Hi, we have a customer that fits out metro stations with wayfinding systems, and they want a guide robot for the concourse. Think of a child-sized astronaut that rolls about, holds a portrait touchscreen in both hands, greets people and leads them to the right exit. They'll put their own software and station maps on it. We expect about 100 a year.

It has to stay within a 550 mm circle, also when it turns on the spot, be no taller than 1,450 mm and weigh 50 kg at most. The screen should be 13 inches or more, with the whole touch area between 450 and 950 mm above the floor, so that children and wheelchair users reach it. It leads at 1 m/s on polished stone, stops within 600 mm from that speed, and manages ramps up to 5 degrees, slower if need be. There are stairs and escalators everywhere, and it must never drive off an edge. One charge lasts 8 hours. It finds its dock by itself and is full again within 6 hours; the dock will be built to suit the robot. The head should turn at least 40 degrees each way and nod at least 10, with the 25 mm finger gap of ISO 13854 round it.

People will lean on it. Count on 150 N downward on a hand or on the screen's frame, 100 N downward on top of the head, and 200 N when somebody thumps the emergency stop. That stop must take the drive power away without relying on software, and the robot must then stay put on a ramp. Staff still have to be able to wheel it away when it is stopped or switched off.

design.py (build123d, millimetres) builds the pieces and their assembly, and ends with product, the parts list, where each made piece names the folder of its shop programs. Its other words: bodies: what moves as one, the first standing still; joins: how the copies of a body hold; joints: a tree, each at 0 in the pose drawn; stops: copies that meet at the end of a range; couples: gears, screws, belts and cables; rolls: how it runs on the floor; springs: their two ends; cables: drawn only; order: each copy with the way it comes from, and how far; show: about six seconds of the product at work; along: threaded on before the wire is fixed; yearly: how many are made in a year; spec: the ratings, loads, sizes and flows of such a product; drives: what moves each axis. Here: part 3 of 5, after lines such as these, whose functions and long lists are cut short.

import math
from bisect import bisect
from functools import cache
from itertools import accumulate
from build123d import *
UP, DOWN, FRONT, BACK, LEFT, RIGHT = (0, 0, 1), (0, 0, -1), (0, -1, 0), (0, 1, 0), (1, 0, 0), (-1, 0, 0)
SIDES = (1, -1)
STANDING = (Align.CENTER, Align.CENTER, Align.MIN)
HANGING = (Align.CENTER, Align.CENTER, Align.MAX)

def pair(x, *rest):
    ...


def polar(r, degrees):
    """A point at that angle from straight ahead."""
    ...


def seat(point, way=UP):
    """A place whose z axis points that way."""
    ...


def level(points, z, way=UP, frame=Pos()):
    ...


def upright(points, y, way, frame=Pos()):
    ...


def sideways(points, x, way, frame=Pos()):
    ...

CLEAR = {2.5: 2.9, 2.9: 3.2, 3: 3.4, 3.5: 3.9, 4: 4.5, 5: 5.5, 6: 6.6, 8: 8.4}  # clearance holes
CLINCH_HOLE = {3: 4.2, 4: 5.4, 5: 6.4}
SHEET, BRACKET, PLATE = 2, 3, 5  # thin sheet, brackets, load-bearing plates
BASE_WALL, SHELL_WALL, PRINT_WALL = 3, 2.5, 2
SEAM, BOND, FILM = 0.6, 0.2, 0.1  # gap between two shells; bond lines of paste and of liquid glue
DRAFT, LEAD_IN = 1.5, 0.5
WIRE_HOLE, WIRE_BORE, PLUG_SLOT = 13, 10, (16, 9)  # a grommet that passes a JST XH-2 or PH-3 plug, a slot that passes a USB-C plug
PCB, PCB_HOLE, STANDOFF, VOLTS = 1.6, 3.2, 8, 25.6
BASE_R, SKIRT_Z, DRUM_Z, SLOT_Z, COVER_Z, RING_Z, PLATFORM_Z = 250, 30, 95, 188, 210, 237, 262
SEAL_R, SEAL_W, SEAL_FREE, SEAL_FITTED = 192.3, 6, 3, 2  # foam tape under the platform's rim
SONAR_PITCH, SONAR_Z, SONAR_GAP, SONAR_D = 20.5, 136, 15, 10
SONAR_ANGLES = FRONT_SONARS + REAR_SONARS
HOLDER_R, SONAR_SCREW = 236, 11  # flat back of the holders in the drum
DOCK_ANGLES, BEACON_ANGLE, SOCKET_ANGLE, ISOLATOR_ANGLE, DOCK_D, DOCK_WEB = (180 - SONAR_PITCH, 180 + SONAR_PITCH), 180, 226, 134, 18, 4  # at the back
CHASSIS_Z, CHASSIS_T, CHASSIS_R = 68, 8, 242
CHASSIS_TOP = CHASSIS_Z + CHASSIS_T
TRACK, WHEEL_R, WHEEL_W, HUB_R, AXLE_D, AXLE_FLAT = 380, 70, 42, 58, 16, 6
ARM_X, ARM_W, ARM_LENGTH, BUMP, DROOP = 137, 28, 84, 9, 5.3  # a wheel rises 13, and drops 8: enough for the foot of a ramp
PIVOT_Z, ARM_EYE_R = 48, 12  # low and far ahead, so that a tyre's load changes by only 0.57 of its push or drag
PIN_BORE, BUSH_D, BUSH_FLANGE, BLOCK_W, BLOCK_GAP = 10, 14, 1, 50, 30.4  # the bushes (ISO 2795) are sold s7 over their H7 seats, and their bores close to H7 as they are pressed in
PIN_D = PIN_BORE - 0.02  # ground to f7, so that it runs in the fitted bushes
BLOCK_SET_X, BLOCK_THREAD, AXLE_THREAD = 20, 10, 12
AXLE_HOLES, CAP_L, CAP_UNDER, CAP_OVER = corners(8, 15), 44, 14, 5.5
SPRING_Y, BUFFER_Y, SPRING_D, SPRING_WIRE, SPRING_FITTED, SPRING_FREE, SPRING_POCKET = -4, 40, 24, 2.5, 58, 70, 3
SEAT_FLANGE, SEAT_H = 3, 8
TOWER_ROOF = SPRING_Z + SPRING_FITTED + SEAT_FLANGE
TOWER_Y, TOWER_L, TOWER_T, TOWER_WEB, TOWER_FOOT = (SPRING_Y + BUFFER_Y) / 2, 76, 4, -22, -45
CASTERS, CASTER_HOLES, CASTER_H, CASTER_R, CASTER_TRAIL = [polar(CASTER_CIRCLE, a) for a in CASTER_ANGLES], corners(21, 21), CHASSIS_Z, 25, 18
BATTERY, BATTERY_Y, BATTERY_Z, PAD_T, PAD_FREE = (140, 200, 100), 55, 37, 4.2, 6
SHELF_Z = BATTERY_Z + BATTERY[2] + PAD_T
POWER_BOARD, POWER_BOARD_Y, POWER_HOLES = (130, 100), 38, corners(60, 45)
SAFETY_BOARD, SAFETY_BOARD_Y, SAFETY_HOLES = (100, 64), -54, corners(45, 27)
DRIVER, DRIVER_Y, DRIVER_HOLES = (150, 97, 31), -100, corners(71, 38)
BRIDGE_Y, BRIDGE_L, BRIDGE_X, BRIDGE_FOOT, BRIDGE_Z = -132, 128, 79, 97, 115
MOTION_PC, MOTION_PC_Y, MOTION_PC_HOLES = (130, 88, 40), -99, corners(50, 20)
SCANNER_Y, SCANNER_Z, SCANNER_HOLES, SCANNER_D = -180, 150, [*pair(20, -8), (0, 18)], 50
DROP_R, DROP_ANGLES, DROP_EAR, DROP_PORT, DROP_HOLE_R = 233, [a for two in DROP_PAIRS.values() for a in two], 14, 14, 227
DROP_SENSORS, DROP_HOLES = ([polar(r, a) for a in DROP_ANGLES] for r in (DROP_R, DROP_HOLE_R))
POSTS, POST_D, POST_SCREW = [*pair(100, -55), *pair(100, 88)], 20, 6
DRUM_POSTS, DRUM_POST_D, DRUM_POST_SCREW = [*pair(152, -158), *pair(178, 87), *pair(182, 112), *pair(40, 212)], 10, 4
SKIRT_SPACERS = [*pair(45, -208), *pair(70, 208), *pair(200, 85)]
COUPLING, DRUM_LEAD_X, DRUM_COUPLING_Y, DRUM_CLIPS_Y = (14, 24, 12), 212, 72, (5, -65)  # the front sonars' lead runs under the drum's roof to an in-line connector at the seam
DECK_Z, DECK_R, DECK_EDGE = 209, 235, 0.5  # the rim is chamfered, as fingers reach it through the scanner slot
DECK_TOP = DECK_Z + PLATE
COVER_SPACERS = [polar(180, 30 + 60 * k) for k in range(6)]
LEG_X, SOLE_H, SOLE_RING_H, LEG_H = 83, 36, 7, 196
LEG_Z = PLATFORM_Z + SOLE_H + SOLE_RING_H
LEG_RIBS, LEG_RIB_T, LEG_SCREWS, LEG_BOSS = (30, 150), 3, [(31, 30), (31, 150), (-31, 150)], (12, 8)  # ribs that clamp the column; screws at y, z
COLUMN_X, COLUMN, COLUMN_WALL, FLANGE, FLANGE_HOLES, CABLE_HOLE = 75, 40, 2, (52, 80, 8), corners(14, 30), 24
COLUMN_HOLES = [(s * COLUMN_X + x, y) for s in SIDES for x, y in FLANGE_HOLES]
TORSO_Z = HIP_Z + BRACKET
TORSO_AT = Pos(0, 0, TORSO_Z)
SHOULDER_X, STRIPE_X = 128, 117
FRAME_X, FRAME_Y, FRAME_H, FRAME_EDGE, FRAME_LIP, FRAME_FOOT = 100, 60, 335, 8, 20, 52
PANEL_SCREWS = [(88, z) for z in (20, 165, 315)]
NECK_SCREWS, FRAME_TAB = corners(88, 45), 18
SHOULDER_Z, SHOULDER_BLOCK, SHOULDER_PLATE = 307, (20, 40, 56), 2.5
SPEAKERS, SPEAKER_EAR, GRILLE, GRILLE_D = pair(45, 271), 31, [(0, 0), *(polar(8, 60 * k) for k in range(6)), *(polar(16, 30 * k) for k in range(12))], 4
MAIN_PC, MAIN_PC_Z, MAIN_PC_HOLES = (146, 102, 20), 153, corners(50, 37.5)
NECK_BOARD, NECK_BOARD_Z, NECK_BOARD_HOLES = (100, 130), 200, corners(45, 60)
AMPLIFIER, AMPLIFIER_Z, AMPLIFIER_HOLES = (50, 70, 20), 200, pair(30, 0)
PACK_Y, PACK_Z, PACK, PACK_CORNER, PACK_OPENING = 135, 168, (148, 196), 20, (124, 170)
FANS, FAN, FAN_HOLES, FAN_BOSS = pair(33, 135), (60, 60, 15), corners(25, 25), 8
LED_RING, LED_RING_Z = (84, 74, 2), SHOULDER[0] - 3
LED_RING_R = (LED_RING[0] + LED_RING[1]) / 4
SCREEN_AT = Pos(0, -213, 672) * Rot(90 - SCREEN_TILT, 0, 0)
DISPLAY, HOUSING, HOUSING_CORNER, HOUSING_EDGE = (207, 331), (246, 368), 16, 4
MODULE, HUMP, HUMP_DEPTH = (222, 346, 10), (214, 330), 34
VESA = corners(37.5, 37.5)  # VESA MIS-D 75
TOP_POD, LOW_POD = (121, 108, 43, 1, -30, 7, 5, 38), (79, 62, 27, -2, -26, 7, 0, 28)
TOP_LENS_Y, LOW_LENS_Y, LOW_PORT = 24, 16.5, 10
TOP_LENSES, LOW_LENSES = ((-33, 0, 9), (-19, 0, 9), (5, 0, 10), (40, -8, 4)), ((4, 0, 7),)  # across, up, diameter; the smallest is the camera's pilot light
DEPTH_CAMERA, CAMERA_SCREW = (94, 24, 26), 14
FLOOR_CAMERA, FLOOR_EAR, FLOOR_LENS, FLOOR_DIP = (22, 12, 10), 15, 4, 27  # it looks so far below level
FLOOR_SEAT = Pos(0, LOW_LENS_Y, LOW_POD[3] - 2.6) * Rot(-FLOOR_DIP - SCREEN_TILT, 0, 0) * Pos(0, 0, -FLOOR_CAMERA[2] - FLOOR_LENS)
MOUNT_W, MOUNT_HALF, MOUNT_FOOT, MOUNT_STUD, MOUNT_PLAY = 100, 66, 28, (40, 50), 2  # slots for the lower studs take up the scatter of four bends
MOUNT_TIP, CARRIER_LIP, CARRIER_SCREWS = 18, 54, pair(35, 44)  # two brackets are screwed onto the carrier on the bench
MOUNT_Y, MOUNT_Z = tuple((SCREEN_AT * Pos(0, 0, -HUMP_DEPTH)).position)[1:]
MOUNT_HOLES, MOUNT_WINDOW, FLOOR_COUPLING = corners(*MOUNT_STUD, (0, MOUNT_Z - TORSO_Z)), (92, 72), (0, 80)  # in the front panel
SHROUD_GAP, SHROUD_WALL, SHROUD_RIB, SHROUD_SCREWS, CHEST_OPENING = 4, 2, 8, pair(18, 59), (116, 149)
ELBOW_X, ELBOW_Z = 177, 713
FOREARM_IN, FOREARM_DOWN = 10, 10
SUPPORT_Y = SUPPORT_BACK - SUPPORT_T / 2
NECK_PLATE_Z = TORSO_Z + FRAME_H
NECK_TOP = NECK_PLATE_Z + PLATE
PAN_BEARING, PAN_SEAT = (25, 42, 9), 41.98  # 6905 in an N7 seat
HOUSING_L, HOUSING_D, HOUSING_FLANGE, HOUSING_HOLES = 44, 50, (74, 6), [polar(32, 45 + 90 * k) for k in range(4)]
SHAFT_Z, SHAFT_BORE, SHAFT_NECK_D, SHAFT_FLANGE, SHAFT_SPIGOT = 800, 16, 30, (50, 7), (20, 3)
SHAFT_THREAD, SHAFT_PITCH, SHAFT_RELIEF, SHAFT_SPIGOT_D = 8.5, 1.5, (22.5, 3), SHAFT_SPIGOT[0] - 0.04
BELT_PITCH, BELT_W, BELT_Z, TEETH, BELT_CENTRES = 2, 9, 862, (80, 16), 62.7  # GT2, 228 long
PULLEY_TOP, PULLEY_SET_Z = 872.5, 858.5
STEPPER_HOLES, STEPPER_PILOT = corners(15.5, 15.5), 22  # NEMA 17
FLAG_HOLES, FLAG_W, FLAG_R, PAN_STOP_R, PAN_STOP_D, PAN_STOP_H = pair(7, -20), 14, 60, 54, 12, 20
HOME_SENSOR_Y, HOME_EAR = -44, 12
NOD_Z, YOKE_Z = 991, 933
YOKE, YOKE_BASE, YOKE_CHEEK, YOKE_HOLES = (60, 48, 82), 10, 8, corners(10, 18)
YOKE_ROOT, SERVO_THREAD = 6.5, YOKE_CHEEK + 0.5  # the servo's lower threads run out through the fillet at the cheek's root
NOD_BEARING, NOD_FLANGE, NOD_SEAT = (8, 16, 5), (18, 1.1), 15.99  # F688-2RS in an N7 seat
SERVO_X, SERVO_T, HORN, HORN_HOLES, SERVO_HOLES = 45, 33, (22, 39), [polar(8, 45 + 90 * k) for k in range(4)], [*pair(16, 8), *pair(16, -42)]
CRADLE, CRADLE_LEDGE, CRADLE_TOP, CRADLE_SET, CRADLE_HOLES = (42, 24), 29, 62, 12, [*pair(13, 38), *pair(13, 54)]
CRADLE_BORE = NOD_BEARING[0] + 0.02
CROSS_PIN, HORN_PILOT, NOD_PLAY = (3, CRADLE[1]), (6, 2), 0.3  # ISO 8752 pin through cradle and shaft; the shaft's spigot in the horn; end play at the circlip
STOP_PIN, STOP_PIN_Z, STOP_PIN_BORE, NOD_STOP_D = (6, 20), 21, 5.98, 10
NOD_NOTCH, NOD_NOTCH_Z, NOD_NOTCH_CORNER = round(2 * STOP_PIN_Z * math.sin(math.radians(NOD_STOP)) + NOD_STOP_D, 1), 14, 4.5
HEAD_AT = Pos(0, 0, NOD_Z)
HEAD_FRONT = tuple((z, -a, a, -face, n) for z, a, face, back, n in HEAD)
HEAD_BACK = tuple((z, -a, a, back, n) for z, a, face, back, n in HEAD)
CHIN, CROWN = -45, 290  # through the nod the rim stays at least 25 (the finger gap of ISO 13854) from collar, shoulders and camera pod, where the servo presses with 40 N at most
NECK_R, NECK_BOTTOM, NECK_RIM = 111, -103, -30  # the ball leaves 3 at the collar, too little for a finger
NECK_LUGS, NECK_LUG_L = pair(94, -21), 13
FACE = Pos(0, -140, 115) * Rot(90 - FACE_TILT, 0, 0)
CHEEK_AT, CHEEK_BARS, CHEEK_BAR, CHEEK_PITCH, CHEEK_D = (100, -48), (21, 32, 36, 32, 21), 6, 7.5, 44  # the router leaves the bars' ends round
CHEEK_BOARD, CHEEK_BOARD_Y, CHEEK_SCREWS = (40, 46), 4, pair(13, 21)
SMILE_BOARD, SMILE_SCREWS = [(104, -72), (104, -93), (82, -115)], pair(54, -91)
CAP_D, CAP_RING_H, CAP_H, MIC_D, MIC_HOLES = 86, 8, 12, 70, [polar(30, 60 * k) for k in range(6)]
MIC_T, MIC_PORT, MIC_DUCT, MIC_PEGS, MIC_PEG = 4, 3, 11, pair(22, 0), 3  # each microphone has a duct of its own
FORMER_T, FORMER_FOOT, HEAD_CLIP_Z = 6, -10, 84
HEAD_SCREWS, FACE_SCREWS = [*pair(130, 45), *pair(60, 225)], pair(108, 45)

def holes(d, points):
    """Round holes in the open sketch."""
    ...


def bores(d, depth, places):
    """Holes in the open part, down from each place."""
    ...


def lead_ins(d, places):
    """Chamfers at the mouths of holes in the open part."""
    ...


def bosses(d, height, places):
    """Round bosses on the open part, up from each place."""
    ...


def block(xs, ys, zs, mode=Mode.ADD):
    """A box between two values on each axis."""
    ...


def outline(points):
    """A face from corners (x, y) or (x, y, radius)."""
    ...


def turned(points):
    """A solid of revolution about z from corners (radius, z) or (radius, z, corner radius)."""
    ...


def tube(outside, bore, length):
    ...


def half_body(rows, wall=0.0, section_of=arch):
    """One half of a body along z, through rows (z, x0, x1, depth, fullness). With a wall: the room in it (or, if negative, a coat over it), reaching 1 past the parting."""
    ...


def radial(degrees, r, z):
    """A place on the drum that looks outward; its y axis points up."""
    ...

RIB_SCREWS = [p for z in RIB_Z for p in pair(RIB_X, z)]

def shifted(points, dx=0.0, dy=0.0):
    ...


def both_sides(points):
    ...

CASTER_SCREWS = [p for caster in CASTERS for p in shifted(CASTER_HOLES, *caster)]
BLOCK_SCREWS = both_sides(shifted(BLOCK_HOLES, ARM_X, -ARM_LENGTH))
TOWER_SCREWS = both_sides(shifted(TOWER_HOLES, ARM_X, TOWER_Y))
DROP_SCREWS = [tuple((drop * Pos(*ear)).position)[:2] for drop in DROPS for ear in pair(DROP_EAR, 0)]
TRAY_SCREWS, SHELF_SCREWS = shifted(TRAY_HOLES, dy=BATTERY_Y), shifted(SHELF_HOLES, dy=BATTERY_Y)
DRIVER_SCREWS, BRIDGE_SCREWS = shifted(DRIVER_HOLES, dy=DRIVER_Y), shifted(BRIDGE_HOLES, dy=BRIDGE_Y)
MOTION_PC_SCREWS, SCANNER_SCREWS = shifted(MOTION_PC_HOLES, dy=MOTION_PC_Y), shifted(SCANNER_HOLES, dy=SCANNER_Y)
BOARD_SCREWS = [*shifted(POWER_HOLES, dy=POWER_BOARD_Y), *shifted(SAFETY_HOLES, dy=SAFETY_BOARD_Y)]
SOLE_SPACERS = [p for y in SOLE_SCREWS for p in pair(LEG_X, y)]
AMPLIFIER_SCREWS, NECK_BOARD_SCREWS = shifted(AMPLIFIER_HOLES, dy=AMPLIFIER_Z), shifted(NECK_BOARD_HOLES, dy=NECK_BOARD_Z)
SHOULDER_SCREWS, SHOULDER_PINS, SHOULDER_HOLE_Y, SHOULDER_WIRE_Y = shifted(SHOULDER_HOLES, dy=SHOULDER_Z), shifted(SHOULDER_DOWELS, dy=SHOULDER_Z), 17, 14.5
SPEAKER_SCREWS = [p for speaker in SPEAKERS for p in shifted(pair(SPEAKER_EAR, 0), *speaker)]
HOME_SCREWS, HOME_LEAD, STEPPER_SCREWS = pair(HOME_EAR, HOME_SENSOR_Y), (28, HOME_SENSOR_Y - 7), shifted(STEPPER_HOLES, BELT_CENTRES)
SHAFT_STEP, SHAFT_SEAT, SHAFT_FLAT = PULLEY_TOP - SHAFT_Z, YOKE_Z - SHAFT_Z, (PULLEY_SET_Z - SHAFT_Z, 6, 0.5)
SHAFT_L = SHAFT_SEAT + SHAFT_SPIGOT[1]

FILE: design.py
def make_neck_shaft():
    """Hollow for the head's leads; M25 x 1.5 at its foot for the lock nut."""
    r, bore, neck, flange, spigot = PAN_BEARING[0] / 2, SHAFT_BORE / 2, SHAFT_NECK_D / 2, SHAFT_FLANGE[0] / 2, SHAFT_SPIGOT_D / 2
    relief, under, (flat_z, flat_w, flat) = SHAFT_THREAD + SHAFT_RELIEF[1], SHAFT_SEAT - SHAFT_FLANGE[1], SHAFT_FLAT
    with BuildPart() as part:
        with BuildSketch(Plane.XZ):
            Polygon((bore, 0), (r - 1, 0), (r, 1), (r, SHAFT_THREAD), (SHAFT_RELIEF[0] / 2, SHAFT_THREAD), (SHAFT_RELIEF[0] / 2, relief), (r, relief), (r, SHAFT_STEP), (neck, SHAFT_STEP), (neck, under),
                    (flange, under), (flange, SHAFT_SEAT), (spigot, SHAFT_SEAT), (spigot, SHAFT_L - LEAD_IN), (spigot - LEAD_IN, SHAFT_L), (bore, SHAFT_L), align=None)
        revolve()
        with Locations((0, 0, flat_z)), PolarLocations(r, 2, angular_range=180):
            Box(2 * flat, 2 * r, flat_w, mode=Mode.SUBTRACT)
        bores(4, SHAFT_FLANGE[1], level(YOKE_HOLES, SHAFT_SEAT))
    return part.part


def make_pan_flag():
    """Trips the home switch, and meets the two stop posts."""
    with BuildPart() as part:
        with BuildSketch():
            half = [(13, -15.5, 2), (13, -26, 2), (FLAG_W / 2, -32, 4), (FLAG_W / 2, -FLAG_R, 1)]
            add(outline([*half, *((-x, y, r) for x, y, r in half[::-1])]))
            holes(CLEAR[3], FLAG_HOLES)
        extrude(amount=BRACKET)
    return part.part


YOKE_FLOOR = YOKE_Z - NOD_Z
YOKE_TOP = YOKE_FLOOR + YOKE[2]


def make_yoke():
    """About the nod axis."""
    x, y = YOKE[0] / 2, YOKE[1] / 2
    inner, base = x - YOKE_CHEEK, YOKE_FLOOR + YOKE_BASE
    with BuildPart() as part:
        extrude(Plane.XZ * outline([(-x, YOKE_FLOOR), (x, YOKE_FLOOR), (x, YOKE_TOP), (inner, YOKE_TOP), (inner, base, YOKE_ROOT), (-inner, base, YOKE_ROOT), (-inner, YOKE_TOP), (-x, YOKE_TOP)]), y, both=True)
        bores(NOD_SEAT, YOKE[0], sideways([(0, 0)], x, LEFT))
        bores(3, SERVO_THREAD, sideways(SERVO_HOLES, x, LEFT))
        bores(SHAFT_SPIGOT[0], YOKE_BASE, level([(0, 0)], base))
        lead_ins(NOD_SEAT, [seat((s * x, 0, 0), (s, 0, 0)) for s in SIDES])
        lead_ins(SHAFT_SPIGOT[0], level([(0, 0)], YOKE_FLOOR, DOWN))
        bores(CLEAR[4], YOKE_BASE, level(YOKE_HOLES, base))
        with BuildSketch(Plane.YZ):  # the stop pins swing in these notches
            with Locations((0, YOKE_TOP)):
                RectangleRounded(NOD_NOTCH, 2 * (YOKE_TOP - NOD_NOTCH_Z), NOD_NOTCH_CORNER)
        extrude(amount=x, both=True, mode=Mode.SUBTRACT)
    return part.part


NOD_END, NOD_CLIP, NOD_SHOULDER_D, HUB_T, NOD_FLAT = -35.5, (7, 0.95), 10, 3, (36, 0.5)
NOD_SPAN = YOKE[0] / 2 + NOD_FLANGE[1]
NOD_GROOVE = NOD_SPAN + NOD_PLAY
PILOT_D = HORN_PILOT[0] - 0.04


def make_nod_shaft():
    r, groove, hub = NOD_BEARING[0] / 2, NOD_CLIP[0] / 2, HORN[1] - HUB_T
    pilot, tip = PILOT_D / 2, HORN[1] + HORN_PILOT[1]
    with BuildPart() as part:
        with BuildSketch(Plane.XZ):
            Polygon((0, NOD_END), (r - LEAD_IN, NOD_END), (r, NOD_END + LEAD_IN), (r, -NOD_GROOVE - NOD_CLIP[1]), (groove, -NOD_GROOVE - NOD_CLIP[1]), (groove, -NOD_GROOVE), (r, -NOD_GROOVE), (r, NOD_SPAN),
                    (NOD_SHOULDER_D / 2, NOD_SPAN), (NOD_SHOULDER_D / 2, hub), (HORN[0] / 2, hub), (HORN[0] / 2, HORN[1]),
                    (pilot, HORN[1]), (pilot, tip - LEAD_IN), (pilot - LEAD_IN, tip), (0, tip), align=None)
        revolve()
        block((-r, r), (r - NOD_FLAT[1], r), (-NOD_FLAT[0] / 2, NOD_FLAT[0] / 2), Mode.SUBTRACT)
        bores(CLEAR[2.5], HUB_T, level(HORN_HOLES, HORN[1]))
        bores(CROSS_PIN[0], 2 * r, upright([(0, 0)], r, BACK))
    return part.part


def make_cradle():
    """Turns with the nod shaft and carries the head plate."""
    x, y, face = CRADLE[0] / 2, CRADLE[1] / 2, BRACKET / 2
    with BuildPart() as part:
        extrude(Plane.YZ * outline([(-y, -y), (y, -y), (y, CRADLE_TOP), (face, CRADLE_TOP), (face, CRADLE_LEDGE), (-y, CRADLE_LEDGE)]), x, both=True)
        bores(CRADLE_BORE, CRADLE[0], sideways([(0, 0)], x, LEFT))
        bores(STOP_PIN_BORE, CRADLE[0], sideways([(0, STOP_PIN_Z)], x, LEFT))
        lead_ins(CRADLE_BORE, sideways([(0, 0)], x, LEFT))
        lead_ins(STOP_PIN_BORE, [seat((s * x, 0, STOP_PIN_Z), (s, 0, 0)) for s in SIDES])
        bores(*CROSS_PIN, upright([(0, 0)], y, BACK))
        bores(4, y, upright([*pair(CRADLE_SET, 0), *CRADLE_HOLES], y, BACK))
    return part.part


def make_head_plate():
    half = [(86, CRADLE_LEDGE, 6), (86, NECK_RIM + 1, 4), (103, NECK_RIM + 1, 4), (112, CRADLE_LEDGE, 8), (145, CRADLE_LEDGE, 8), (145, 60, 10), (72, 238, 14)]
    with BuildPart() as part:
        with BuildSketch():
            add(outline([*half, *((-x, y, r) for x, y, r in half[::-1])]))
            add(outline([(-97, 100, 10), (97, 100, 10), (52, 212, 14), (-52, 212, 14)]), mode=Mode.SUBTRACT)
            holes(CLEAR[4], [*HEAD_SCREWS, *FACE_SCREWS, *CRADLE_HOLES])
            holes(CLEAR[3.5], NECK_LUGS)
        extrude(amount=BRACKET)
    return part.part


def former(rows, ear, d, screws):
    """A horseshoe that is bonded into the rim of a head shell and lies on the head plate."""
    far = math.copysign(BRACKET / 2 + FORMER_T, rows[0][3])
    rim = section(half_body(rows, SHELL_WALL + BOND), Plane.XZ.offset(-far), mode=Mode.PRIVATE).face()
    half = [(164, -30, 0), (166, 28, 6), (ear, 28, 12), (ear, 62, 12), (166, 62, 8), (152, 175, 60), (118, 240, 20), (78, 250, 6), (78, 211, 12), (42, 211, 12), (42, 260, 8)]
    with BuildPart() as part:
        with BuildSketch():
            add(Plane.XZ.offset(-far).to_local_coords(rim))
            with Locations((0, FORMER_FOOT)):
                Rectangle(2 * BASE_R, CROWN - FORMER_FOOT - 10, align=(Align.CENTER, Align.MIN), mode=Mode.INTERSECT)
            add(outline([*half, *((-x, y, r) for x, y, r in half[::-1])]), mode=Mode.SUBTRACT)
            holes(d, screws)
        extrude(amount=FORMER_T, dir=UP)
    return part.part


def make_front_former():
    return former(HEAD_FRONT, 98, 5, [*HEAD_SCREWS, *FACE_SCREWS])


def make_back_former():
    return former(HEAD_BACK, 118, CLEAR[4], HEAD_SCREWS)


# ---------------------------------------------------------------- Circuit boards

# Where the plugs stand on each board
POWER_PLUGS = {"battery": (44, 41), "frame": (22, 42), "dock": (-6, 42), "socket": (-36, 42), "drive": (44, -42), "torso": (22, -42), "computer": (-16, -42), "safety": (3, -42),
               "release": (-29, -42), "switch": (-46, -42), "stop": (32.5, -32), "inhibit": (32.5, -42)}
SAFETY_PLUGS = {"power": (-6, 26), "rear": (19, 27.5), "floor": (43, 4), "sonars": (5, -25), "computer": (-9, -25), "driver": (-22, -25), "battery": (-44, -8),
                "drop front left": (33, -25), "drop front right": (-35, -25), "drop rear left": (33, 26), "drop rear right": (-35, 26)}
NECK_PLUGS = {"supply": (0, -57), "display": (20, -57), "amplifier": (32, -57), "computer": (-20, -57), "data": (-42, 4), "fan left": (-42, -38), "fan right": (-42, -26),
              "stop": (-42, 40), "stepper": (-31, 58), "servo": (-14, 58), "face": (2, 58), "home": (14, 58), "ring left": (42, 44), "ring right": (42, 32)}
SMILE_PLUGS = {"neck": (0, -79), "cheek left": (70, -80), "cheek right": (-70, -80)}
CHEEK_PLUG = (0, -10)


def board(size, screws, centre=(0, 0)):
    with BuildPart() as part:
        with BuildSketch():
            with Locations(centre):
                RectangleRounded(*size, 3)
            holes(PCB_HOLE, screws)
        extrude(amount=PCB)
    return part.part


def make_power_board():
    return board(POWER_BOARD, POWER_HOLES)


def make_safety_board():
    return board(SAFETY_BOARD, SAFETY_HOLES)


def make_neck_board():
    return board(NECK_BOARD, NECK_BOARD_HOLES)


def make_cheek_board():
    return board(CHEEK_BOARD, CHEEK_SCREWS, (0, CHEEK_BOARD_Y))


def make_smile_board():
    with BuildPart() as part:
        with BuildSketch():
            add(outline([*SMILE_BOARD, *((-x, y) for x, y in SMILE_BOARD[::-1])]))
            holes(PCB_HOLE, SMILE_SCREWS)
        extrude(amount=PCB)
    return part.part




SOCKET, CLIP_H = (11, 8, 4), 7


def socket(point, way, across):
    return Plane(point, x_dir=across, z_dir=way).location


# The sockets of each unit; their z axes point out.
MOTION_PC_PORTS = {name: socket((s * MOTION_PC[0] / 2, y, 15), (s, 0, 0), BACK) for name, s, y in (("network", -1, 27), ("power", -1, 7), ("serial", -1, -13), ("scanner", 1, -26))}
MAIN_PC_PORTS = {name: socket((x, s * MAIN_PC[1] / 2, 7), (0, s, 0), LEFT)
                 for name, s, x in (("audio", -1, -56), ("video", -1, -41), ("touch", -1, -21), ("microphone", -1, 15), ("network", 1, -40), ("data", 1, 22), ("power", 1, 40))}
DISPLAY_BOX, VESA_DEPTH = (140, 220, 25), HUMP_DEPTH - SHELL_WALL
DISPLAY_PORTS = {name: socket((x, 0, -DISPLAY_BOX[2]), DOWN, BACK) for name, x in (("video", -13), ("touch", 0), ("power", 13))}

DISPLAY_PORTS["depth camera"] = socket((0, DISPLAY_BOX[1] / 2, -18), BACK, LEFT)
DRIVER_BLOCK = (73, 28, 17)
DRIVER_PORTS = {name: socket((s * DRIVER_BLOCK[0], y, DRIVER_BLOCK[2]), (s, 0, 0), BACK) for name, s, y in (("left motor", 1, -15), ("right motor", -1, -15), ("inhibit", 1, -1.5), ("power", 1, 12), ("bus", -1, 12))}
COUPLING_PORTS = {s: socket((0, s * COUPLING[1] / 2, CLIP_H), (0, s, 0), LEFT) for s in SIDES}
AMPLIFIER_PORTS = {name: socket((x, y, AMPLIFIER[2]), UP, LEFT) for name, x, y in (("power", -14, -22), ("audio", 14, 0), ("left", -4, 27), ("right", -17, 27))}


def sockets(ports):
    with Locations(*ports.values()):
        Box(*SOCKET, align=HANGING, mode=Mode.SUBTRACT)


def case(size, corner, threads=(), d=4, depth=8):
    """A housing that stands on z = 0, with tapped holes in its foot."""
    with BuildPart() as part:
        with BuildSketch():
            RectangleRounded(*size[:2], corner)
        extrude(amount=size[2])
        if threads:
            bores(d, depth, level(threads, 0, DOWN))
    return part.part


AXLE_END, STATOR_R, STATOR_W = ARM_X - ARM_W / 2 - TRACK / 2, 49, 22


def make_hub_stator():
    """Axle and wound stator; z points outward, the flat toward +y."""
    with BuildPart() as part:
        with BuildSketch():
            Circle(STATOR_R)
            with PolarLocations(STATOR_R - 6, 27):
                Rectangle(16, 3, mode=Mode.SUBTRACT)
            with PolarLocations(21, 6):
                Circle(7, mode=Mode.SUBTRACT)
        extrude(amount=STATOR_W / 2, both=True)
        bosses(AXLE_D, WHEEL_W / 2 - 3 - AXLE_END, level([(0, 0)], AXLE_END))
        block((-AXLE_D, AXLE_D), (AXLE_FLAT, AXLE_D), (AXLE_END, AXLE_END + ARM_W + 1), Mode.SUBTRACT)
    return part.part


def make_hub_rotor():
    half, bore, gap = WHEEL_W / 2, AXLE_D / 2 + 0.05, STATOR_W / 2 + 0.2
    with BuildPart() as part:
        with BuildSketch(Plane.XZ):
            Polygon((bore, -half), (HUB_R, -half), (HUB_R, half), (0, half), (0, half - 2.5), (bore, half - 2.5), (bore, gap), (18, gap), (20, half - 4), (STATOR_R + 0.5, half - 4),
                    (STATOR_R + 0.5, 4 - half), (20, 4 - half), (18, -gap), (bore, -gap), align=None)
        revolve()
        bosses(6, 1.5, level([polar(HUB_R - 6, 60 * k) for k in range(6)], -half, DOWN))
    return part.part


def make_tyre():
    half = WHEEL_W / 2
    grooves = [p for z in (-7, 7) for p in ((WHEEL_R, z - 1.5), (WHEEL_R - 2, z - 1), (WHEEL_R - 2, z + 1), (WHEEL_R, z + 1.5))]
    with BuildPart() as part:
        with BuildSketch(Plane.XZ):
            add(outline([(HUB_R, -half), (WHEEL_R, -half, 7), *grooves, (WHEEL_R, half, 7), (HUB_R, half)]))
        revolve()
    return part.part


def make_caster_plate():
    """Hangs from z = 0."""
    with BuildPart() as part:
        with BuildSketch():
            RectangleRounded(56, 56, 6)
            holes(CLEAR[5], CASTER_HOLES)
        extrude(amount=-SHEET)
        for d, top, depth in ((38, 0, 7), (10, 0, 15), (16, -13.1, 2)):  # race, kingpin and its head
            bosses(d, depth, level([(0, 0)], top, DOWN))
    return part.part


def make_caster_fork():
    axle = CASTER_R - CASTER_H
    with BuildPart() as part:
        bosses(38, 6, level([(0, 0)], -7.05, DOWN))
        for s in SIDES:
            extrude(Plane.YZ.offset(s * 13) * outline([(-13, -10), (-13, -16), (CASTER_TRAIL - 6, axle - 7, 5), (CASTER_TRAIL + 9, axle - 7, 5), (13, -10)]), 1.25, both=True)
        bosses(6, 31, sideways([(CASTER_TRAIL, axle)], -15.5, LEFT))
        bores(10.1, 14, [Pos()])
    return part.part


def make_caster_roller():
    with BuildPart() as part:
        with BuildSketch(Plane.XZ):
            add(outline([(3.05, -11.5), (7, -11.5), (7, -10), (CASTER_R, -10, 4), (CASTER_R, 10, 4), (7, 10), (7, 11.5), (3.05, 11.5)]))
        revolve()
    return part.part


def make_bush():
    with BuildPart() as part:
        bosses(BUSH_D + 4, BUSH_FLANGE, [Pos()])
        bosses(BUSH_D, 9, level([(0, 0)], 0, DOWN))
        bores(PIN_BORE, 10, level([(0, 0)], BUSH_FLANGE))
    return part.part


def make_battery():
    with BuildPart() as part:
        Box(*BATTERY, align=STANDING)
        fillet(part.edges(), 4)
    return part.part


def make_battery_pad():
    """At its free thickness; the shelf squeezes it by 30 % onto the battery."""
    return case((110, 150, PAD_FREE), 5)


def make_motor_driver():
    with BuildPart() as part:
        add(case((*DRIVER[:2], 3), 3))
        add(case((DRIVER[0] - 20, *DRIVER[1:]), 2))
        bores(CLEAR[4], 3, level(DRIVER_HOLES, 3))
        x, y, z = DRIVER_BLOCK
        block((-x, x), (-y, y), (z - 7, z + 7))
        sockets(DRIVER_PORTS)
    return part.part


def computer(size, threads, ports):
    with BuildPart() as part:
        add(case(size, 6, threads))
        with BuildSketch(Plane.XY.offset(size[2])):
            with GridLocations(8, 0, 14, 1):
                Rectangle(5, size[1])
        extrude(amount=-6, mode=Mode.SUBTRACT)
        sockets(ports)
    return part.part


def make_motion_computer():
    return computer(MOTION_PC, MOTION_PC_HOLES, MOTION_PC_PORTS)


def make_main_computer():
    return computer(MAIN_PC, MAIN_PC_HOLES, MAIN_PC_PORTS)


def make_laser_scanner():
    with BuildPart() as part:
        add(case((60, 60, 34), 6, SCANNER_HOLES, 3))
        with Locations((0, 0, 34)):
            Cone(SCANNER_D / 2, SCANNER_D / 2 - 2, 23, align=STANDING)
    return part.part


def eared(size, ear, t=3):
    """A small housing with two ears for M3 screws."""
    with BuildPart() as part:
        add(case(size, 2))
        add(case((2 * ear + 8, min(size[1], 14), t), 1.9))
        bores(CLEAR[3], t, level(pair(ear, 0), t))
    return part.part


def make_platform_seal():
    """At its free thickness; the platform's rim squeezes it by a third."""
    return tube(2 * SEAL_R, 2 * (SEAL_R - SEAL_W), SEAL_FREE)


def make_drop_sensor():
    return eared((18, 14, 22), DROP_EAR)


def make_lead_coupling():
    """A lead is plugged into each end."""
    with BuildPart() as part:
        add(case(COUPLING, 1))
        sockets(COUPLING_PORTS)
    return part.part


def make_home_sensor():
    return eared((16, 12, PULLEY_TOP - NECK_TOP - 2), HOME_EAR)


def make_amplifier():
    with BuildPart() as part:
        add(eared(AMPLIFIER, AMPLIFIER_HOLES[0][0], 2))
        sockets(AMPLIFIER_PORTS)
    return part.part


def make_speaker():
    with BuildPart() as part:
        add(eared((50, 50, 24), SPEAKER_EAR))
        with Locations((0, 0, 24)):
            Cone(8, 21, 5, align=HANGING, mode=Mode.SUBTRACT)
    return part.part


def make_sonar():
    """Hangs behind z = 0; its two transducers look through the drum. The dock receiver has the same case."""
    with BuildPart() as part:
        block((-15, 15), (-17, 17), (-2, 0))
        block((-7, 7), (-15, 15), (-8, -2))
        bosses(SONAR_D, BASE_R - HOLDER_R - 1.8, level([(0, s * SONAR_GAP / 2) for s in SIDES], 0))
        bores(CLEAR[2.9], 2, level(pair(SONAR_SCREW, 0), 0))
    return part.part


def make_display():
    with BuildPart() as part:
        Box(*MODULE, align=HANGING)
        Box(*DISPLAY_BOX, align=HANGING)
        bosses(16, VESA_DEPTH, level(VESA, 0, DOWN))
        bores(4, 9, level(VESA, -VESA_DEPTH, DOWN))
        sockets(DISPLAY_PORTS)
    return part.part


def make_depth_camera():
    with BuildPart() as part:
        add(case(DEPTH_CAMERA, 3, pair(CAMERA_SCREW, 0), 3, 6))
        for x, up, d in TOP_LENSES:
            bosses(d - 0.6, TOP_POD[3] - TOP_POD[4] - PRINT_WALL - 0.5 - DEPTH_CAMERA[2], level([(x, up)], DEPTH_CAMERA[2]))
    return part.part


def make_floor_camera():
    with BuildPart() as part:
        add(eared(FLOOR_CAMERA, FLOOR_EAR))
        for x, up, d in LOW_LENSES:
            bosses(d - 0.6, FLOOR_LENS, level([(x, up)], FLOOR_CAMERA[2]))
    return part.part


def make_fan():
    with BuildPart() as part:
        with BuildSketch():
            RectangleRounded(*FAN[:2], 4)
            holes(FAN[0] - 3, [(0, 0)])
            holes(CLEAR[3], FAN_HOLES)
            Circle(13)
            with PolarLocations(20.5, 7):
                Rectangle(19, 1.5, rotation=25)
        extrude(amount=FAN[2])
    return part.part


def make_stop_button():
    with BuildPart() as part:
        with BuildSketch(Plane.XZ):
            add(outline([(0, -34), (10, -34), (10, -14), (11, -14), (11, 0), (15, 0), (15, 6), (9, 6), (9, 12), (20, 12), (20, 22, 6), (0, 24)]))
        revolve()
    return part.part


def make_release_button():
    """Flush in its collar, so that nobody leans on it."""
    return turned([(0, -28), (7, -28), (7, -12), (8, -12), (8, 0), (9.5, 0), (9.5, 2, 1), (6.5, 2), (6.5, 1.5), (0, 1.5)])


def make_power_switch():
    with BuildPart() as part:
        block((-10.5, 10.5), (-7.5, 7.5), (0, 2))
        block((-9.5, 9.5), (-6.35, 6.35), (-11, 0))
        block((-3.9, 3.9), (-2.4, 2.4), (-17, -11))
        extrude(Plane.XZ * outline([(-8.3, 2), (8.3, 2), (8.3, 5), (-8.3, 3)]), 5, both=True)
        extrude(Plane.XZ * outline([(-10.1, -PRINT_WALL), (-9.4, -8), (9.4, -8), (10.1, -PRINT_WALL)]), 3, both=True)
    return part.part


def make_charge_socket():
    with BuildPart() as part:
        with BuildSketch(Plane.XZ):
            Polygon((0, -13), (3.25, -13), (3.25, -8), (4, -8), (4, 0), (5, 0), (5, 2), (2.8, 2), (2.8, -7), (1, -7), (1, 0), (0, 0), align=None)
        revolve()
    return part.part


def make_battery_switch():
    return turned([(0, -13), (3.25, -13), (3.25, -9), (4, -9), (4, 0), (6, 0), (6, 1.5), (3, 1.5), (3, 3), (0, 3)])


RING_SOCKET = (5, 8, 6)


def make_led_ring():
    """Its lead is plugged in at the shoulder as the arm goes on."""
    with BuildPart() as part:
        add(tube(*LED_RING))
        with Locations((0, -LED_RING_R, LED_RING[2])):
            Box(RING_SOCKET[1], RING_SOCKET[0], RING_SOCKET[2], align=STANDING)
    return part.part


def make_microphone_ring():
    with BuildPart() as part:
        add(tube(MIC_D, 30, MIC_T))
        bores(MIC_PEG + BOND, MIC_T, level(MIC_PEGS, MIC_T))
        bores(1, 1, level(MIC_HOLES, MIC_T))
    return part.part


def make_stepper():
    """Hangs from its face at z = 0."""
    with BuildPart() as part:
        with BuildSketch():
            Rectangle(42.3, 42.3)
            Rectangle(54, 54, rotation=45, mode=Mode.INTERSECT)
        extrude(amount=-48)
        bosses(STEPPER_PILOT, 2, [Pos()])
        bores(5.1, 46, level([(0, 0)], 2))
        bores(26.4, 32.4, level([(0, 0)], -7.8))
        bores(3, 4.5, level(STEPPER_HOLES, 0))
    return part.part


def make_stepper_rotor():
    with BuildPart() as part:
        bosses(5, 67, level([(0, 0)], -43))
        bosses(26, 32, level([(0, 0)], -40))
        block((2, 3), (-3, 3), (5, 24), Mode.SUBTRACT)
    return part.part


def tip_radius(teeth):
    return teeth * BELT_PITCH / math.tau - 0.254


def pulley(teeth, bore, hub, low, screw):
    """A flanged GT2 pulley; z = 0 is the top of the neck plate."""
    r, start, top = tip_radius(teeth), BELT_Z - NECK_TOP - 0.5, PULLEY_TOP - NECK_TOP
    with BuildPart() as part:
        with BuildSketch(Plane.XY.offset(start)):
            Circle(r)
            with PolarLocations(r - 0.15, teeth):
                Circle(0.6, mode=Mode.SUBTRACT)
        extrude(amount=BELT_W + 1)
        bosses(2 * r + 4, 1, level([(0, 0)], top - 1))
        bosses(2 * r + 4, 0.5, level([(0, 0)], start, DOWN))
        bosses(hub, start - low, level([(0, 0)], low))
        bores(bore, top + 1, level([(0, 0)], top))
        bores(screw, hub / 2, sideways([(0, PULLEY_SET_Z - NECK_TOP)], hub / 2, LEFT))
    return part.part


def make_motor_pulley():
    return pulley(TEETH[1], 5.02, 13, 0.5, 3)


def make_neck_pulley():
    with BuildPart() as part:
        add(pulley(TEETH[0], PAN_BEARING[0] + 0.04, 38, 0.7, 4))
        add(tube(29.5, PAN_BEARING[0] + 0.04, 1))
        bores(4, 19, upright([(0, PULLEY_SET_Z - NECK_TOP)], 19, BACK))
        bores(3, 7, level(FLAG_HOLES, PULLEY_TOP - NECK_TOP))
    return part.part


def belt_outline(out):
    large, small = (tip_radius(z) + out for z in TEETH)
    sin = (large - small) / BELT_CENTRES
    cos = math.sqrt(1 - sin * sin)
    a, b = (large * cos, large * sin), (small * cos, BELT_CENTRES + small * sin)
    with BuildSketch() as sketch:
        with BuildLine():
            ThreePointArc(pair(*a)[1], (0, -large), a)
            ThreePointArc(b, (0, BELT_CENTRES + small), pair(*b)[1])
            for start, end in zip(pair(*a), pair(*b)):
                Line(start, end)
        make_face()
    return sketch.sketch


def make_belt():
    with BuildPart() as part:
        with BuildSketch():
            add(belt_outline(0.7))
            add(belt_outline(0), mode=Mode.SUBTRACT)
        extrude(amount=BELT_W)
    return part.part


def make_servo():
    """z points along the nod axis, away from the horn; y up."""
    with BuildPart() as part:
        with BuildSketch():
            with Locations((0, -17.5)):
                RectangleRounded(40, 61, 4)
            holes(CLEAR[3], SERVO_HOLES)
        extrude(amount=SERVO_T)
        bores(8.1, 8, level([(0, 0)], 0, DOWN))
    return part.part


def make_servo_horn():
    with BuildPart() as part:
        with BuildSketch():
            Circle(HORN[0] / 2)
            holes(2.5, HORN_HOLES)
        extrude(amount=SERVO_X - HORN[1] - 0.3)
        bosses(8, SERVO_X - HORN[1] + 7.9, [Pos()])
        bores(HORN_PILOT[0], HORN_PILOT[1] + 0.5, level([(0, 0)], 0, DOWN))
    return part.part


def bearing_rings(bore, outside, width, flange=None):
    """The inner ring, and the outer ring with balls and seals."""
    split_r, lip, r = bore / 2 + (outside - bore) * 0.16, outside / 2 - (outside - bore) * 0.16, outside / 2
    rim = [(r, width - flange[1]), (flange[0] / 2, width - flange[1]), (flange[0] / 2, width)] if flange else [(r, width)]
    outer = turned([(split_r, 0.3), (lip, 0.3), (lip, 0), (r, 0), *rim, (lip, width), (lip, width - 0.3), (split_r, width - 0.3)])
    return tube(2 * split_r, bore, width), outer


# ---------------------------------------------------------------- Standard parts

STUD = 6
CAP_HEADS = {2.5: (4.5, 2), 3: (5.5, 2.5), 4: (7, 3), 5: (8.5, 4), 6: (10, 5)}  # head, key
BUTTON_HEADS = {3: (5.7, 2), 4: (7.6, 2.5), 5: (9.5, 3), 6: (10.5, 4)}
PAN_HEADS = {2.9: (5.5, 2.4), 3.5: (6.6, 2.9)}  # head, its height
CLINCH_BODY = {3: (6.3, 1.5), 4: (7.9, 2), 5: (8.7, 2)}
WASHERS = {4: (9, 4.3, 0.8), 5: (10, 5.3, 1), 6: (12, 6.4, 1.6), 8: (16, 8.4, 1.6)}
NUTS = {"ISO7040 M5": (8, 5, 6.2), "ISO7040 M6": (10, 6, 7), "ISO4035 M8": (13, 8, 4), "ISO4035 M8x1": (13, 8, 4), "panel nut M16x1": (19, 16, 4), "panel nut M22x1": (26, 22, 4)}  # across flats, thread, height


def make_screw(standard, d, length):
    r, tip = d / 2, 0.12 * d
    if standard == "TAPPING":
        head, high = PAN_HEADS[d]
        shape = [(0, -length), (0.1 * d, -length), (r, 0.8 * d - length), (r, 0), (head / 2, 0), (head / 2, 0.58 * high), (0.33 * head, high), (0, high)]
    elif standard == "ISO4026":
        high, key, shape = 0, r, [(0, -length), (r - tip, -length), (r, tip - length), (r, 0), (0, 0)]
    else:
        (head, key), high = (CAP_HEADS[d], d) if standard == "ISO4762" else (BUTTON_HEADS[d], 0.55 * d)
        crown = [(head / 2, 0.9 * d), (0.45 * head, d)] if standard == "ISO4762" else [(head / 2, 0.15 * high), (0.45 * head, 0.4 * high), (0.62 * key, high)]
        shape = [(0, -length), (r - tip, -length), (r, tip - length), (r, 0), (head / 2, 0), *crown, (0, high)]
    with BuildPart() as part:
        add(turned(shape))
        with BuildSketch(Plane.XY.offset(high)):
            if standard == "TAPPING":
                Rectangle(d, 0.7)
                Rectangle(0.7, d)
            else:
                RegularPolygon(key / 2, 6, major_radius=False)
        extrude(amount=-0.55 * (high or d), mode=Mode.SUBTRACT)
    return part.part


def make_hexagon_screw(d, length):
    with BuildPart() as part:
        with BuildSketch():
            RegularPolygon((2 * d - 1) / 2, 6, major_radius=False)
        extrude(amount=0.7 * d)
        add(turned([(0, -length), (0.38 * d, -length), (d / 2, 0.12 * d - length), (d / 2, 0), (0, 0)]))
    return part.part


def make_cable_clip(d, height):
    """A self-adhesive foot with an eye that grips a lead along y."""
    with BuildPart() as part:
        Box(14, 14, 1.5, align=STANDING)
        Box(4, 6, height, align=STANDING)
        bosses(d + 2.4, 6, upright([(0, height)], -3, BACK))
        bores(d, 6, upright([(0, height)], 3, BACK))
    return part.part


def make_nut(flats, d, height):
    with BuildPart() as part:
        with BuildSketch():
            RegularPolygon(flats / 2, 6, major_radius=False)
            holes(d, [(0, 0)])
        extrude(amount=height)
    return part.part


def make_spacer(d, length):
    """Hexagon spacer with a stud below z = 0 and a thread in its top."""
    with BuildPart() as part:
        with BuildSketch():
            RegularPolygon((2 * d - 1) / 2, 6, major_radius=False)
        extrude(amount=length)
        bosses(d, STUD, level([(0, 0)], 0, DOWN))
        bores(d, 10, level([(0, 0)], length))
    return part.part


def make_buffer(d, height, thread):
    with BuildPart() as part:
        bosses(d, height, [Pos()])
        bosses(thread, STUD - 1, level([(0, 0)], 0, DOWN))
    return part.part


def make_pivot_pin(length):
    with BuildPart() as part:
        Cylinder(PIN_D / 2, length, align=STANDING)
        chamfer(part.edges().filter_by(GeomType.CIRCLE), 2 * LEAD_IN)
    return part.part


def make_lock_nut():
    """KM5; its small face is at z = 0."""
    with BuildPart() as part:
        add(turned([(12.5, 0), (15, 0), (19, 1.8), (19, 7), (12.5, 7)]))
        with PolarLocations(19, 4):
            Box(4, 5, 7, align=STANDING, mode=Mode.SUBTRACT)
    return part.part


def make_circlip():
    """DIN 6799 for a groove of 7."""
    with BuildPart() as part:
        with BuildSketch():
            Circle(7)
            Circle(3.5, mode=Mode.SUBTRACT)
            Rectangle(7, 6, align=(Align.MIN, Align.CENTER), mode=Mode.SUBTRACT)
        extrude(amount=0.9)
    return part.part


@cache
def standard_part(name):
    """Screws, nuts, inserts and the like by their catalogue names."""
    if name in NUTS:
        return make_nut(*NUTS[name])
    kind, size = name.rsplit(" ", 1)
    d, *rest = (float(v.lstrip("M")) for v in size.split("x"))
    if kind == "CLINCH":
        (body, high), shank = CLINCH_BODY[d], CLINCH_HOLE[d] / 2
        return turned([(d / 2, -0.9), (shank, -0.9), (shank, 0), (body / 2, 0), (body / 2, high), (d / 2, high)])
    if kind == "STANDOFF":
        return tube(CLINCH_HOLE[d], d, rest[0])
    if kind == "STUD":
        return turned([(0, 0), (d / 2, 0), (d / 2, rest[0] - 0.12 * d), (0.38 * d, rest[0]), (0, rest[0])])
    if kind == "INSERT":
        return turned([(d / 2, -rest[0]), (d / 2 + 0.5, -rest[0]), (d / 2 + 0.5, 0), (d / 2, 0)])
    if kind == "ROD":
        return turned([(0, -rest[0]), (d / 2, -rest[0]), (d / 2, 0), (0, 0)])
    if kind == "ISO2338":
        return turned([(0, 0), (0.4 * d, 0), (d / 2, 0.1 * d), (d / 2, rest[0] - 0.1 * d), (0.4 * d, rest[0]), (0, rest[0])])
    if kind == "ground shaft f7":
        return make_pivot_pin(*rest)
    if kind == "hexagon spacer":
        return make_spacer(d, *rest)
    if kind == "rubber buffer":
        return make_buffer(d, *rest)
    if kind == "cable bush":
        bore, length, rib = rest[0] / 2, rest[1], min(3.5, rest[1] / 2)
        return turned([(bore, -length), (d / 2, -length), (d / 2, -rib - 0.7), (d / 2 + 0.4, -rib), (d / 2, 0.3 - rib), (d / 2, 0), (d / 2 + 1.5, 0), (d / 2 + 1.5, 1), (bore, 1, 0.6)])
    if kind == "cable clip":
        return make_cable_clip(d, *rest)
    if kind == "ISO4017":
        return make_hexagon_screw(d, *rest)
    if kind == "ISO7089":
        return tube(*WASHERS[d])
    if kind == "spring pin ISO 8752":
        return turned([(d / 4, -rest[0]), (0.4 * d, -rest[0]), (d / 2, 0.2 * d - rest[0]), (d / 2, 0), (d / 4, 0)])
    if kind in ("spacer tube", "rubber sleeve"):
        return tube(d, *rest)
    return make_screw(kind, d, *rest)


# ---------------------------------------------------------------- Places

LEGS = [Pos(s * LEG_X, 0, 0) for s in SIDES]
PIVOTS = [Pos(s * ARM_X, -ARM_LENGTH, PIVOT_Z) for s in SIDES]
AXLES = [Pos(s * ARM_X, 0, WHEEL_R) for s in SIDES]
WHEELS = [Pos(s * TRACK / 2, 0, WHEEL_R) * Rot(90, 0, 0) * Rot(0, s * 90, 0) for s in SIDES]
TOWERS = [Pos(s * ARM_X, TOWER_Y, CHASSIS_TOP) * Rot(0, 0, a) for s, a in zip(SIDES, (0, 180))]
SONARS = [radial(a, HOLDER_R, SONAR_Z) for a in (*SONAR_ANGLES, BEACON_ANGLE)]  # the last is the dock receiver
DOCKS = [radial(a, HOLDER_R, SONAR_Z) for a in (*DOCK_ANGLES, SOCKET_ANGLE, ISOLATOR_ANGLE)]
SHELF_AT = Pos(0, BATTERY_Y, SHELF_Z)
HALVES = [TORSO_AT * Rot(0, 0, a) for a in (0, 180)]  # left and right, or back and front
UPRIGHT, ACROSS = Rot(90, 0, 0), Rot(90, 0, 0) * Rot(0, 90, 0)  # y up, and z to the front or to the left
MOUNT_AT = Pos(0, MOUNT_Y, MOUNT_Z)
BRACKETS = [MOUNT_AT * Rot(0, a, 0) for a in (0, 180)]
PODS = [SCREEN_AT * Rot(0, 0, a) * Pos(0, HOUSING[1] / 2, 0) for a in (0, 180)]
CAMERAS = [PODS[0] * Pos(0, TOP_LENS_Y, TOP_POD[4] + PRINT_WALL), PODS[1] * FLOOR_SEAT]
RING_TURN = math.degrees(math.asin(SHOULDER_WIRE_Y / LED_RING_R))
LED_RINGS = [half * Pos(SHOULDER_X - SHOULDER_PLATE, 0, LED_RING_Z) * UPRIGHT * Rot(0, -90, 0) * Rot(0, 0, 180 - s * RING_TURN) for s, half in zip(SIDES, HALVES)]
ELBOWS = [Pos(s * ELBOW_X, 0, ELBOW_Z) for s in SIDES]
FOREARMS = [elbow * Rot(0, 0, -s * FOREARM_IN) * Rot(90 + FOREARM_DOWN, 0, 0) for s, elbow in zip(SIDES, ELBOWS)]
FAN_PLACES = [TORSO_AT * Pos(x, PACK_Y - PRINT_WALL - FAN_BOSS, z) * UPRIGHT for x, z in FANS]
NECK_BOARD_AT = TORSO_AT * Pos(FRAME_X - STANDOFF, 0, NECK_BOARD_Z) * UPRIGHT * Rot(0, -90, 0)
NECK_AT, STEPPER_AT, NOD_AT = Pos(0, 0, NECK_TOP), Pos(BELT_CENTRES, 0, NECK_PLATE_Z), HEAD_AT * ACROSS
PAN_BEARINGS = [NECK_AT * Pos(0, 0, -z) for z in (PAN_BEARING[2], HOUSING_L)]
NOD_BEARINGS = [HEAD_AT * seat((s * (NOD_SPAN - NOD_BEARING[2]), 0, 0), (s, 0, 0)) for s in SIDES]
FACE_AT = HEAD_AT * FACE
POWER_BOARD_AT, SAFETY_BOARD_AT = (SHELF_AT * Pos(0, y, STANDOFF) for y in (POWER_BOARD_Y, SAFETY_BOARD_Y))
SMILE_BOARD_AT, CHEEK_BOARDS = FACE_AT * Pos(0, 0, -PCB), [FACE_AT * Pos(x, y, -PCB) for x, y in pair(*CHEEK_AT)]
DRIVER_AT, MOTION_PC_AT = Pos(0, DRIVER_Y, CHASSIS_TOP), Pos(0, MOTION_PC_Y, BRIDGE_Z)
MAIN_PC_AT, AMPLIFIER_AT = TORSO_AT * Pos(0, FRAME_Y + SHEET, MAIN_PC_Z) * Rot(-90, 0, 0), TORSO_AT * Pos(SHEET - FRAME_X, 0, AMPLIFIER_Z) * ACROSS
SUPPORTS = [elbow * Pos(0, SUPPORT_Y, 0) * Rot(0, 0, a) * UPRIGHT for elbow, a in zip(ELBOWS, (0, 180))]
STOP_PINS = [HEAD_AT * seat((s * (CRADLE[0] - STOP_PIN[1]) / 2, 0, STOP_PIN_Z), (s, 0, 0)) for s in SIDES]
WHEEL_CLIP, WHEEL_CLIP_H = (ARM_X + 4, -88, CHASSIS_TOP), DRIVER_BLOCK[2]
NECK_CLIP_Z, NECK_CLIP_H, GROMMET = 248, 10, f"cable bush {WIRE_HOLE}x{WIRE_BORE}"
ORIGIN = [(0, 0)]
BACK_OF_PANEL, SIDE_INSIDE = FRAME_Y + SHEET, FRAME_X - SHEET
DRUM_ROOF = Pos(DRUM_LEAD_X, 0, SLOT_Z - BASE_WALL) * Rot(0, 180, 0)
COUPLINGS = [DRUM_ROOF * Pos(0, DRUM_COUPLING_Y), TORSO_AT * Pos(FLOOR_COUPLING[0], -FRAME_Y, FLOOR_COUPLING[1]) * Rot(-90, 0, 0)]  # of the front sonars and of the floor camera

# Screws and other small parts: the catalogue name, and where each sits, left before right. Its z axis points the way it comes from.
FIXINGS = {
    "Caster screw, thread lock": ("ISO7380 M5x8", level(CASTER_SCREWS, CHASSIS_Z - SHEET, DOWN)),
    "Axle screw, thread lock": ("ISO7380 M5x30", [p for axle in AXLES for p in level(AXLE_HOLES, -CAP_UNDER, DOWN, axle)]),
    "Pivot block screw, thread lock": ("ISO7380 M5x16", level(BLOCK_SCREWS, CHASSIS_TOP)),
    "Pivot pin": (f"ground shaft f7 {PIN_BORE}x{BLOCK_W}", [pivot * seat((-BLOCK_W / 2, 0, 0), LEFT) for pivot in PIVOTS]),
    "Pivot set screw, thread lock": ("ISO4026 M4x6", [pivot * Rot(0, 180, 0) * Pos(BLOCK_SET_X, 0, PIN_D / 2 + 6) for pivot in PIVOTS]),
    "Tower screw, thread lock": ("ISO7380 M5x10", level(TOWER_SCREWS, CHASSIS_TOP + TOWER_T)),
    "Spring seat screw": ("ISO7380 M4x12", level(pair(ARM_X, SPRING_Y), TOWER_ROOF - SEAT_H, DOWN)),
    "Droop buffer": ("rubber buffer 15x15xM4", level(pair(ARM_X, BUFFER_Y), CHASSIS_TOP)),
    "Bump buffer": ("rubber buffer 15x25xM4", level(pair(ARM_X, BUFFER_Y), TOWER_ROOF, DOWN)),
    "Tray screw": ("ISO7380 M4x8", level(TRAY_SCREWS, CHASSIS_Z - SHEET, DOWN)),
    "Shelf screw": ("ISO7380 M4x8", level(SHELF_SCREWS, CHASSIS_TOP + SHEET)),
    "Board standoff": ("STANDOFF M3x8", level(BOARD_SCREWS, 0, UP, SHELF_AT)),
    "Board screw": ("ISO7380 M3x6", level(BOARD_SCREWS, STANDOFF + PCB, UP, SHELF_AT)),
    "Driver screw, thread lock": ("ISO7380 M4x8", level(DRIVER_SCREWS, CHASSIS_TOP + 3)),
    "Bridge screw": ("ISO7380 M4x8", level(BRIDGE_SCREWS, CHASSIS_TOP + SHEET)),
    "Motion computer screw": ("ISO7380 M4x8", level(MOTION_PC_SCREWS, BRIDGE_Z - SHEET, DOWN)),
    "Scanner spacer": ("hexagon spacer M3x35", level(SCANNER_SCREWS, SCANNER_Z, DOWN)),
    "Scanner screw": ("ISO7380 M3x8", level(SCANNER_SCREWS, BRIDGE_Z - SHEET, DOWN)),
    "Drop sensor screw": ("ISO7380 M3x8", level(DROP_SCREWS, CHASSIS_Z - 3, DOWN)),
    "Post foot screw": ("ISO7380 M6x20", level(POSTS, CHASSIS_Z, DOWN)),
    "Deck screw": ("ISO7380 M6x16", level(POSTS, DECK_TOP)),
    "Drum post screw": ("ISO7380 M4x16", level(DRUM_POSTS, CHASSIS_Z, DOWN)),
    "Drum washer": ("ISO7089 M4", level(DRUM_POSTS, SLOT_Z)),
    "Drum screw": ("ISO4017 M4x12", level(DRUM_POSTS, SLOT_Z + WASHERS[4][2])),  # a spanner reaches them through the scanner slot
    "Skirt spacer": ("hexagon spacer M4x35", level(SKIRT_SPACERS, CHASSIS_Z, DOWN)),
    "Skirt screw": ("ISO7380 M4x12", level(SKIRT_SPACERS, SKIRT_Z, DOWN)),
    "Sonar screw": ("TAPPING 2.9x9.5", [p for sonar in SONARS for p in level(pair(SONAR_SCREW, 0), -2, DOWN, sonar)]),
    "Contact washer": ("ISO7089 M8", [p for dock in DOCKS[:2] for p in level(ORIGIN, 0, DOWN, dock)]),
    "Contact nut": ("ISO4035 M8", [p for dock in DOCKS[:2] for p in level(ORIGIN, -WASHERS[8][2], DOWN, dock)]),
    "Socket nut": ("ISO4035 M8x1", [p for dock in DOCKS[2:] for p in level(ORIGIN, 0, DOWN, dock)]),
    "Column foot screw": ("ISO4762 M6x12", level(COLUMN_HOLES, DECK_Z, DOWN)),
    "Cover spacer": ("hexagon spacer M4x20", level(COVER_SPACERS, DECK_TOP)),
    "Cover screw": ("ISO7380 M4x12", level(COVER_SPACERS, RING_Z)),
    "Sole spacer": ("hexagon spacer M4x45", level(SOLE_SPACERS, DECK_TOP)),
    "Sole screw": ("ISO7380 M4x12", level(SOLE_SPACERS, PLATFORM_Z + PRINT_WALL)),
    "Leg screw": ("TAPPING 3.5x16", [p for s in SIDES for p in sideways(shifted(LEG_SCREWS, dy=LEG_Z), s * (LEG_X + SEAM / 2 + 3), (s, 0, 0))]),
    "Hip screw": ("ISO4762 M6x12", level(COLUMN_HOLES, TORSO_Z + SHEET)),
    "Wheel lead clip": (f"cable clip 6x{WHEEL_CLIP_H}", [Pos(p) for p in pair(*WHEEL_CLIP)]),
    "Drum lead clip": (f"cable clip 4x{CLIP_H}", [DRUM_ROOF * Pos(0, y) for y in DRUM_CLIPS_Y]),
    "Chassis grommet": (f"{GROMMET}x6", level(DROP_HOLES, CHASSIS_TOP)),
    "Deck grommet": ("cable bush 24x21x13", level(pair(COLUMN_X, 0), DECK_Z, DOWN)),
    "Hip grommet": ("cable bush 24x21x13", level(pair(COLUMN_X, 0), TORSO_Z + SHEET)),
    "Shoulder grommet": (f"{GROMMET}x2", [seat((s * SIDE_INSIDE, -SHOULDER_HOLE_Y, TORSO_Z + SHOULDER_Z), (-s, 0, 0)) for s in SIDES]),
    "Speaker grommet": (f"{GROMMET}x2", upright(SPEAKERS, -FRAME_Y, BACK, TORSO_AT)),

    "Neck grommet": (f"{GROMMET}x6", level([HOME_LEAD], NECK_TOP)),
    "Shaft grommet": (f"cable bush {SHAFT_BORE}x14x6", [seat((0, 0, SHAFT_Z), DOWN), seat((0, 0, SHAFT_Z + SHAFT_L))]),
    "Neck lead clip": (f"cable clip 9x{NECK_CLIP_H}", [TORSO_AT * Plane((0, -FRAME_Y, NECK_CLIP_Z), x_dir=UP, z_dir=BACK).location]),
    "Frame nut": ("CLINCH M4", [p for half in HALVES for p in (*level(NECK_SCREWS[::2], FRAME_H - SHEET, DOWN, half), *upright(PANEL_SCREWS, FRAME_Y - SHEET, FRONT, half), *upright(PANEL_SCREWS, SHEET - FRAME_Y, BACK, half))]),
    "Shoulder nut": ("CLINCH M5", [p for half in HALVES for p in sideways(SHOULDER_SCREWS, SIDE_INSIDE, RIGHT, half)]),
    "Neck board standoff": ("STANDOFF M3x8", sideways(NECK_BOARD_SCREWS, FRAME_X, RIGHT, TORSO_AT)),
    "Neck board screw": ("ISO7380 M3x6", level(NECK_BOARD_HOLES, PCB, UP, NECK_BOARD_AT)),
    "Amplifier nut": ("CLINCH M3", sideways(AMPLIFIER_SCREWS, -FRAME_X, RIGHT, TORSO_AT)),
    "Amplifier screw": ("ISO7380 M3x6", sideways(AMPLIFIER_SCREWS, 2 - SIDE_INSIDE, LEFT, TORSO_AT)),
    "Front panel screw": ("ISO7380 M4x8", upright(both_sides(PANEL_SCREWS), BACK_OF_PANEL, BACK, HALVES[1])),
    "Back panel screw": ("ISO7380 M4x8", upright(both_sides(PANEL_SCREWS), BACK_OF_PANEL, BACK, HALVES[0])),
    "Chest nut": ("CLINCH M4", upright(RIB_SCREWS, FRAME_Y, FRONT, HALVES[1])),
    "Back nut": ("CLINCH M4", upright(RIB_SCREWS, FRAME_Y, FRONT, HALVES[0])),
    "Chest screw": ("ISO7380 M4x8", upright(RIB_SCREWS, BACK_OF_PANEL + 4, BACK, HALVES[1])),
    "Back screw": ("ISO7380 M4x8", upright(RIB_SCREWS, BACK_OF_PANEL + 4, BACK, HALVES[0])),
    "Speaker nut": ("CLINCH M3", upright(SPEAKER_SCREWS, -FRAME_Y, BACK, TORSO_AT)),
    "Speaker screw": ("ISO7380 M3x8", upright(SPEAKER_SCREWS, -BACK_OF_PANEL - 3, FRONT, TORSO_AT)),
    "Bracket stud": ("STUD M5x16", upright(MOUNT_HOLES, -BACK_OF_PANEL - BRACKET, BACK, TORSO_AT)),
    "Bracket washer": ("ISO7089 M5", upright(MOUNT_HOLES, -FRAME_Y, BACK, TORSO_AT)),
    "Bracket nut": ("ISO7040 M5", upright(MOUNT_HOLES, WASHERS[5][2] - FRAME_Y, BACK, TORSO_AT)),
    "Shroud screw": ("ISO7380 M3x10", level(SHROUD_SCREWS, MOUNT_HALF + SHROUD_GAP + SHROUD_WALL, UP, MOUNT_AT)),
    "Carrier nut": ("CLINCH M5", [p for bracket in BRACKETS for p in level(CARRIER_SCREWS, MOUNT_HALF - 2 * BRACKET, DOWN, bracket)]),
    "Carrier screw": ("ISO7380 M5x10", [p for bracket in BRACKETS for p in level(CARRIER_SCREWS, MOUNT_HALF, UP, bracket)]),
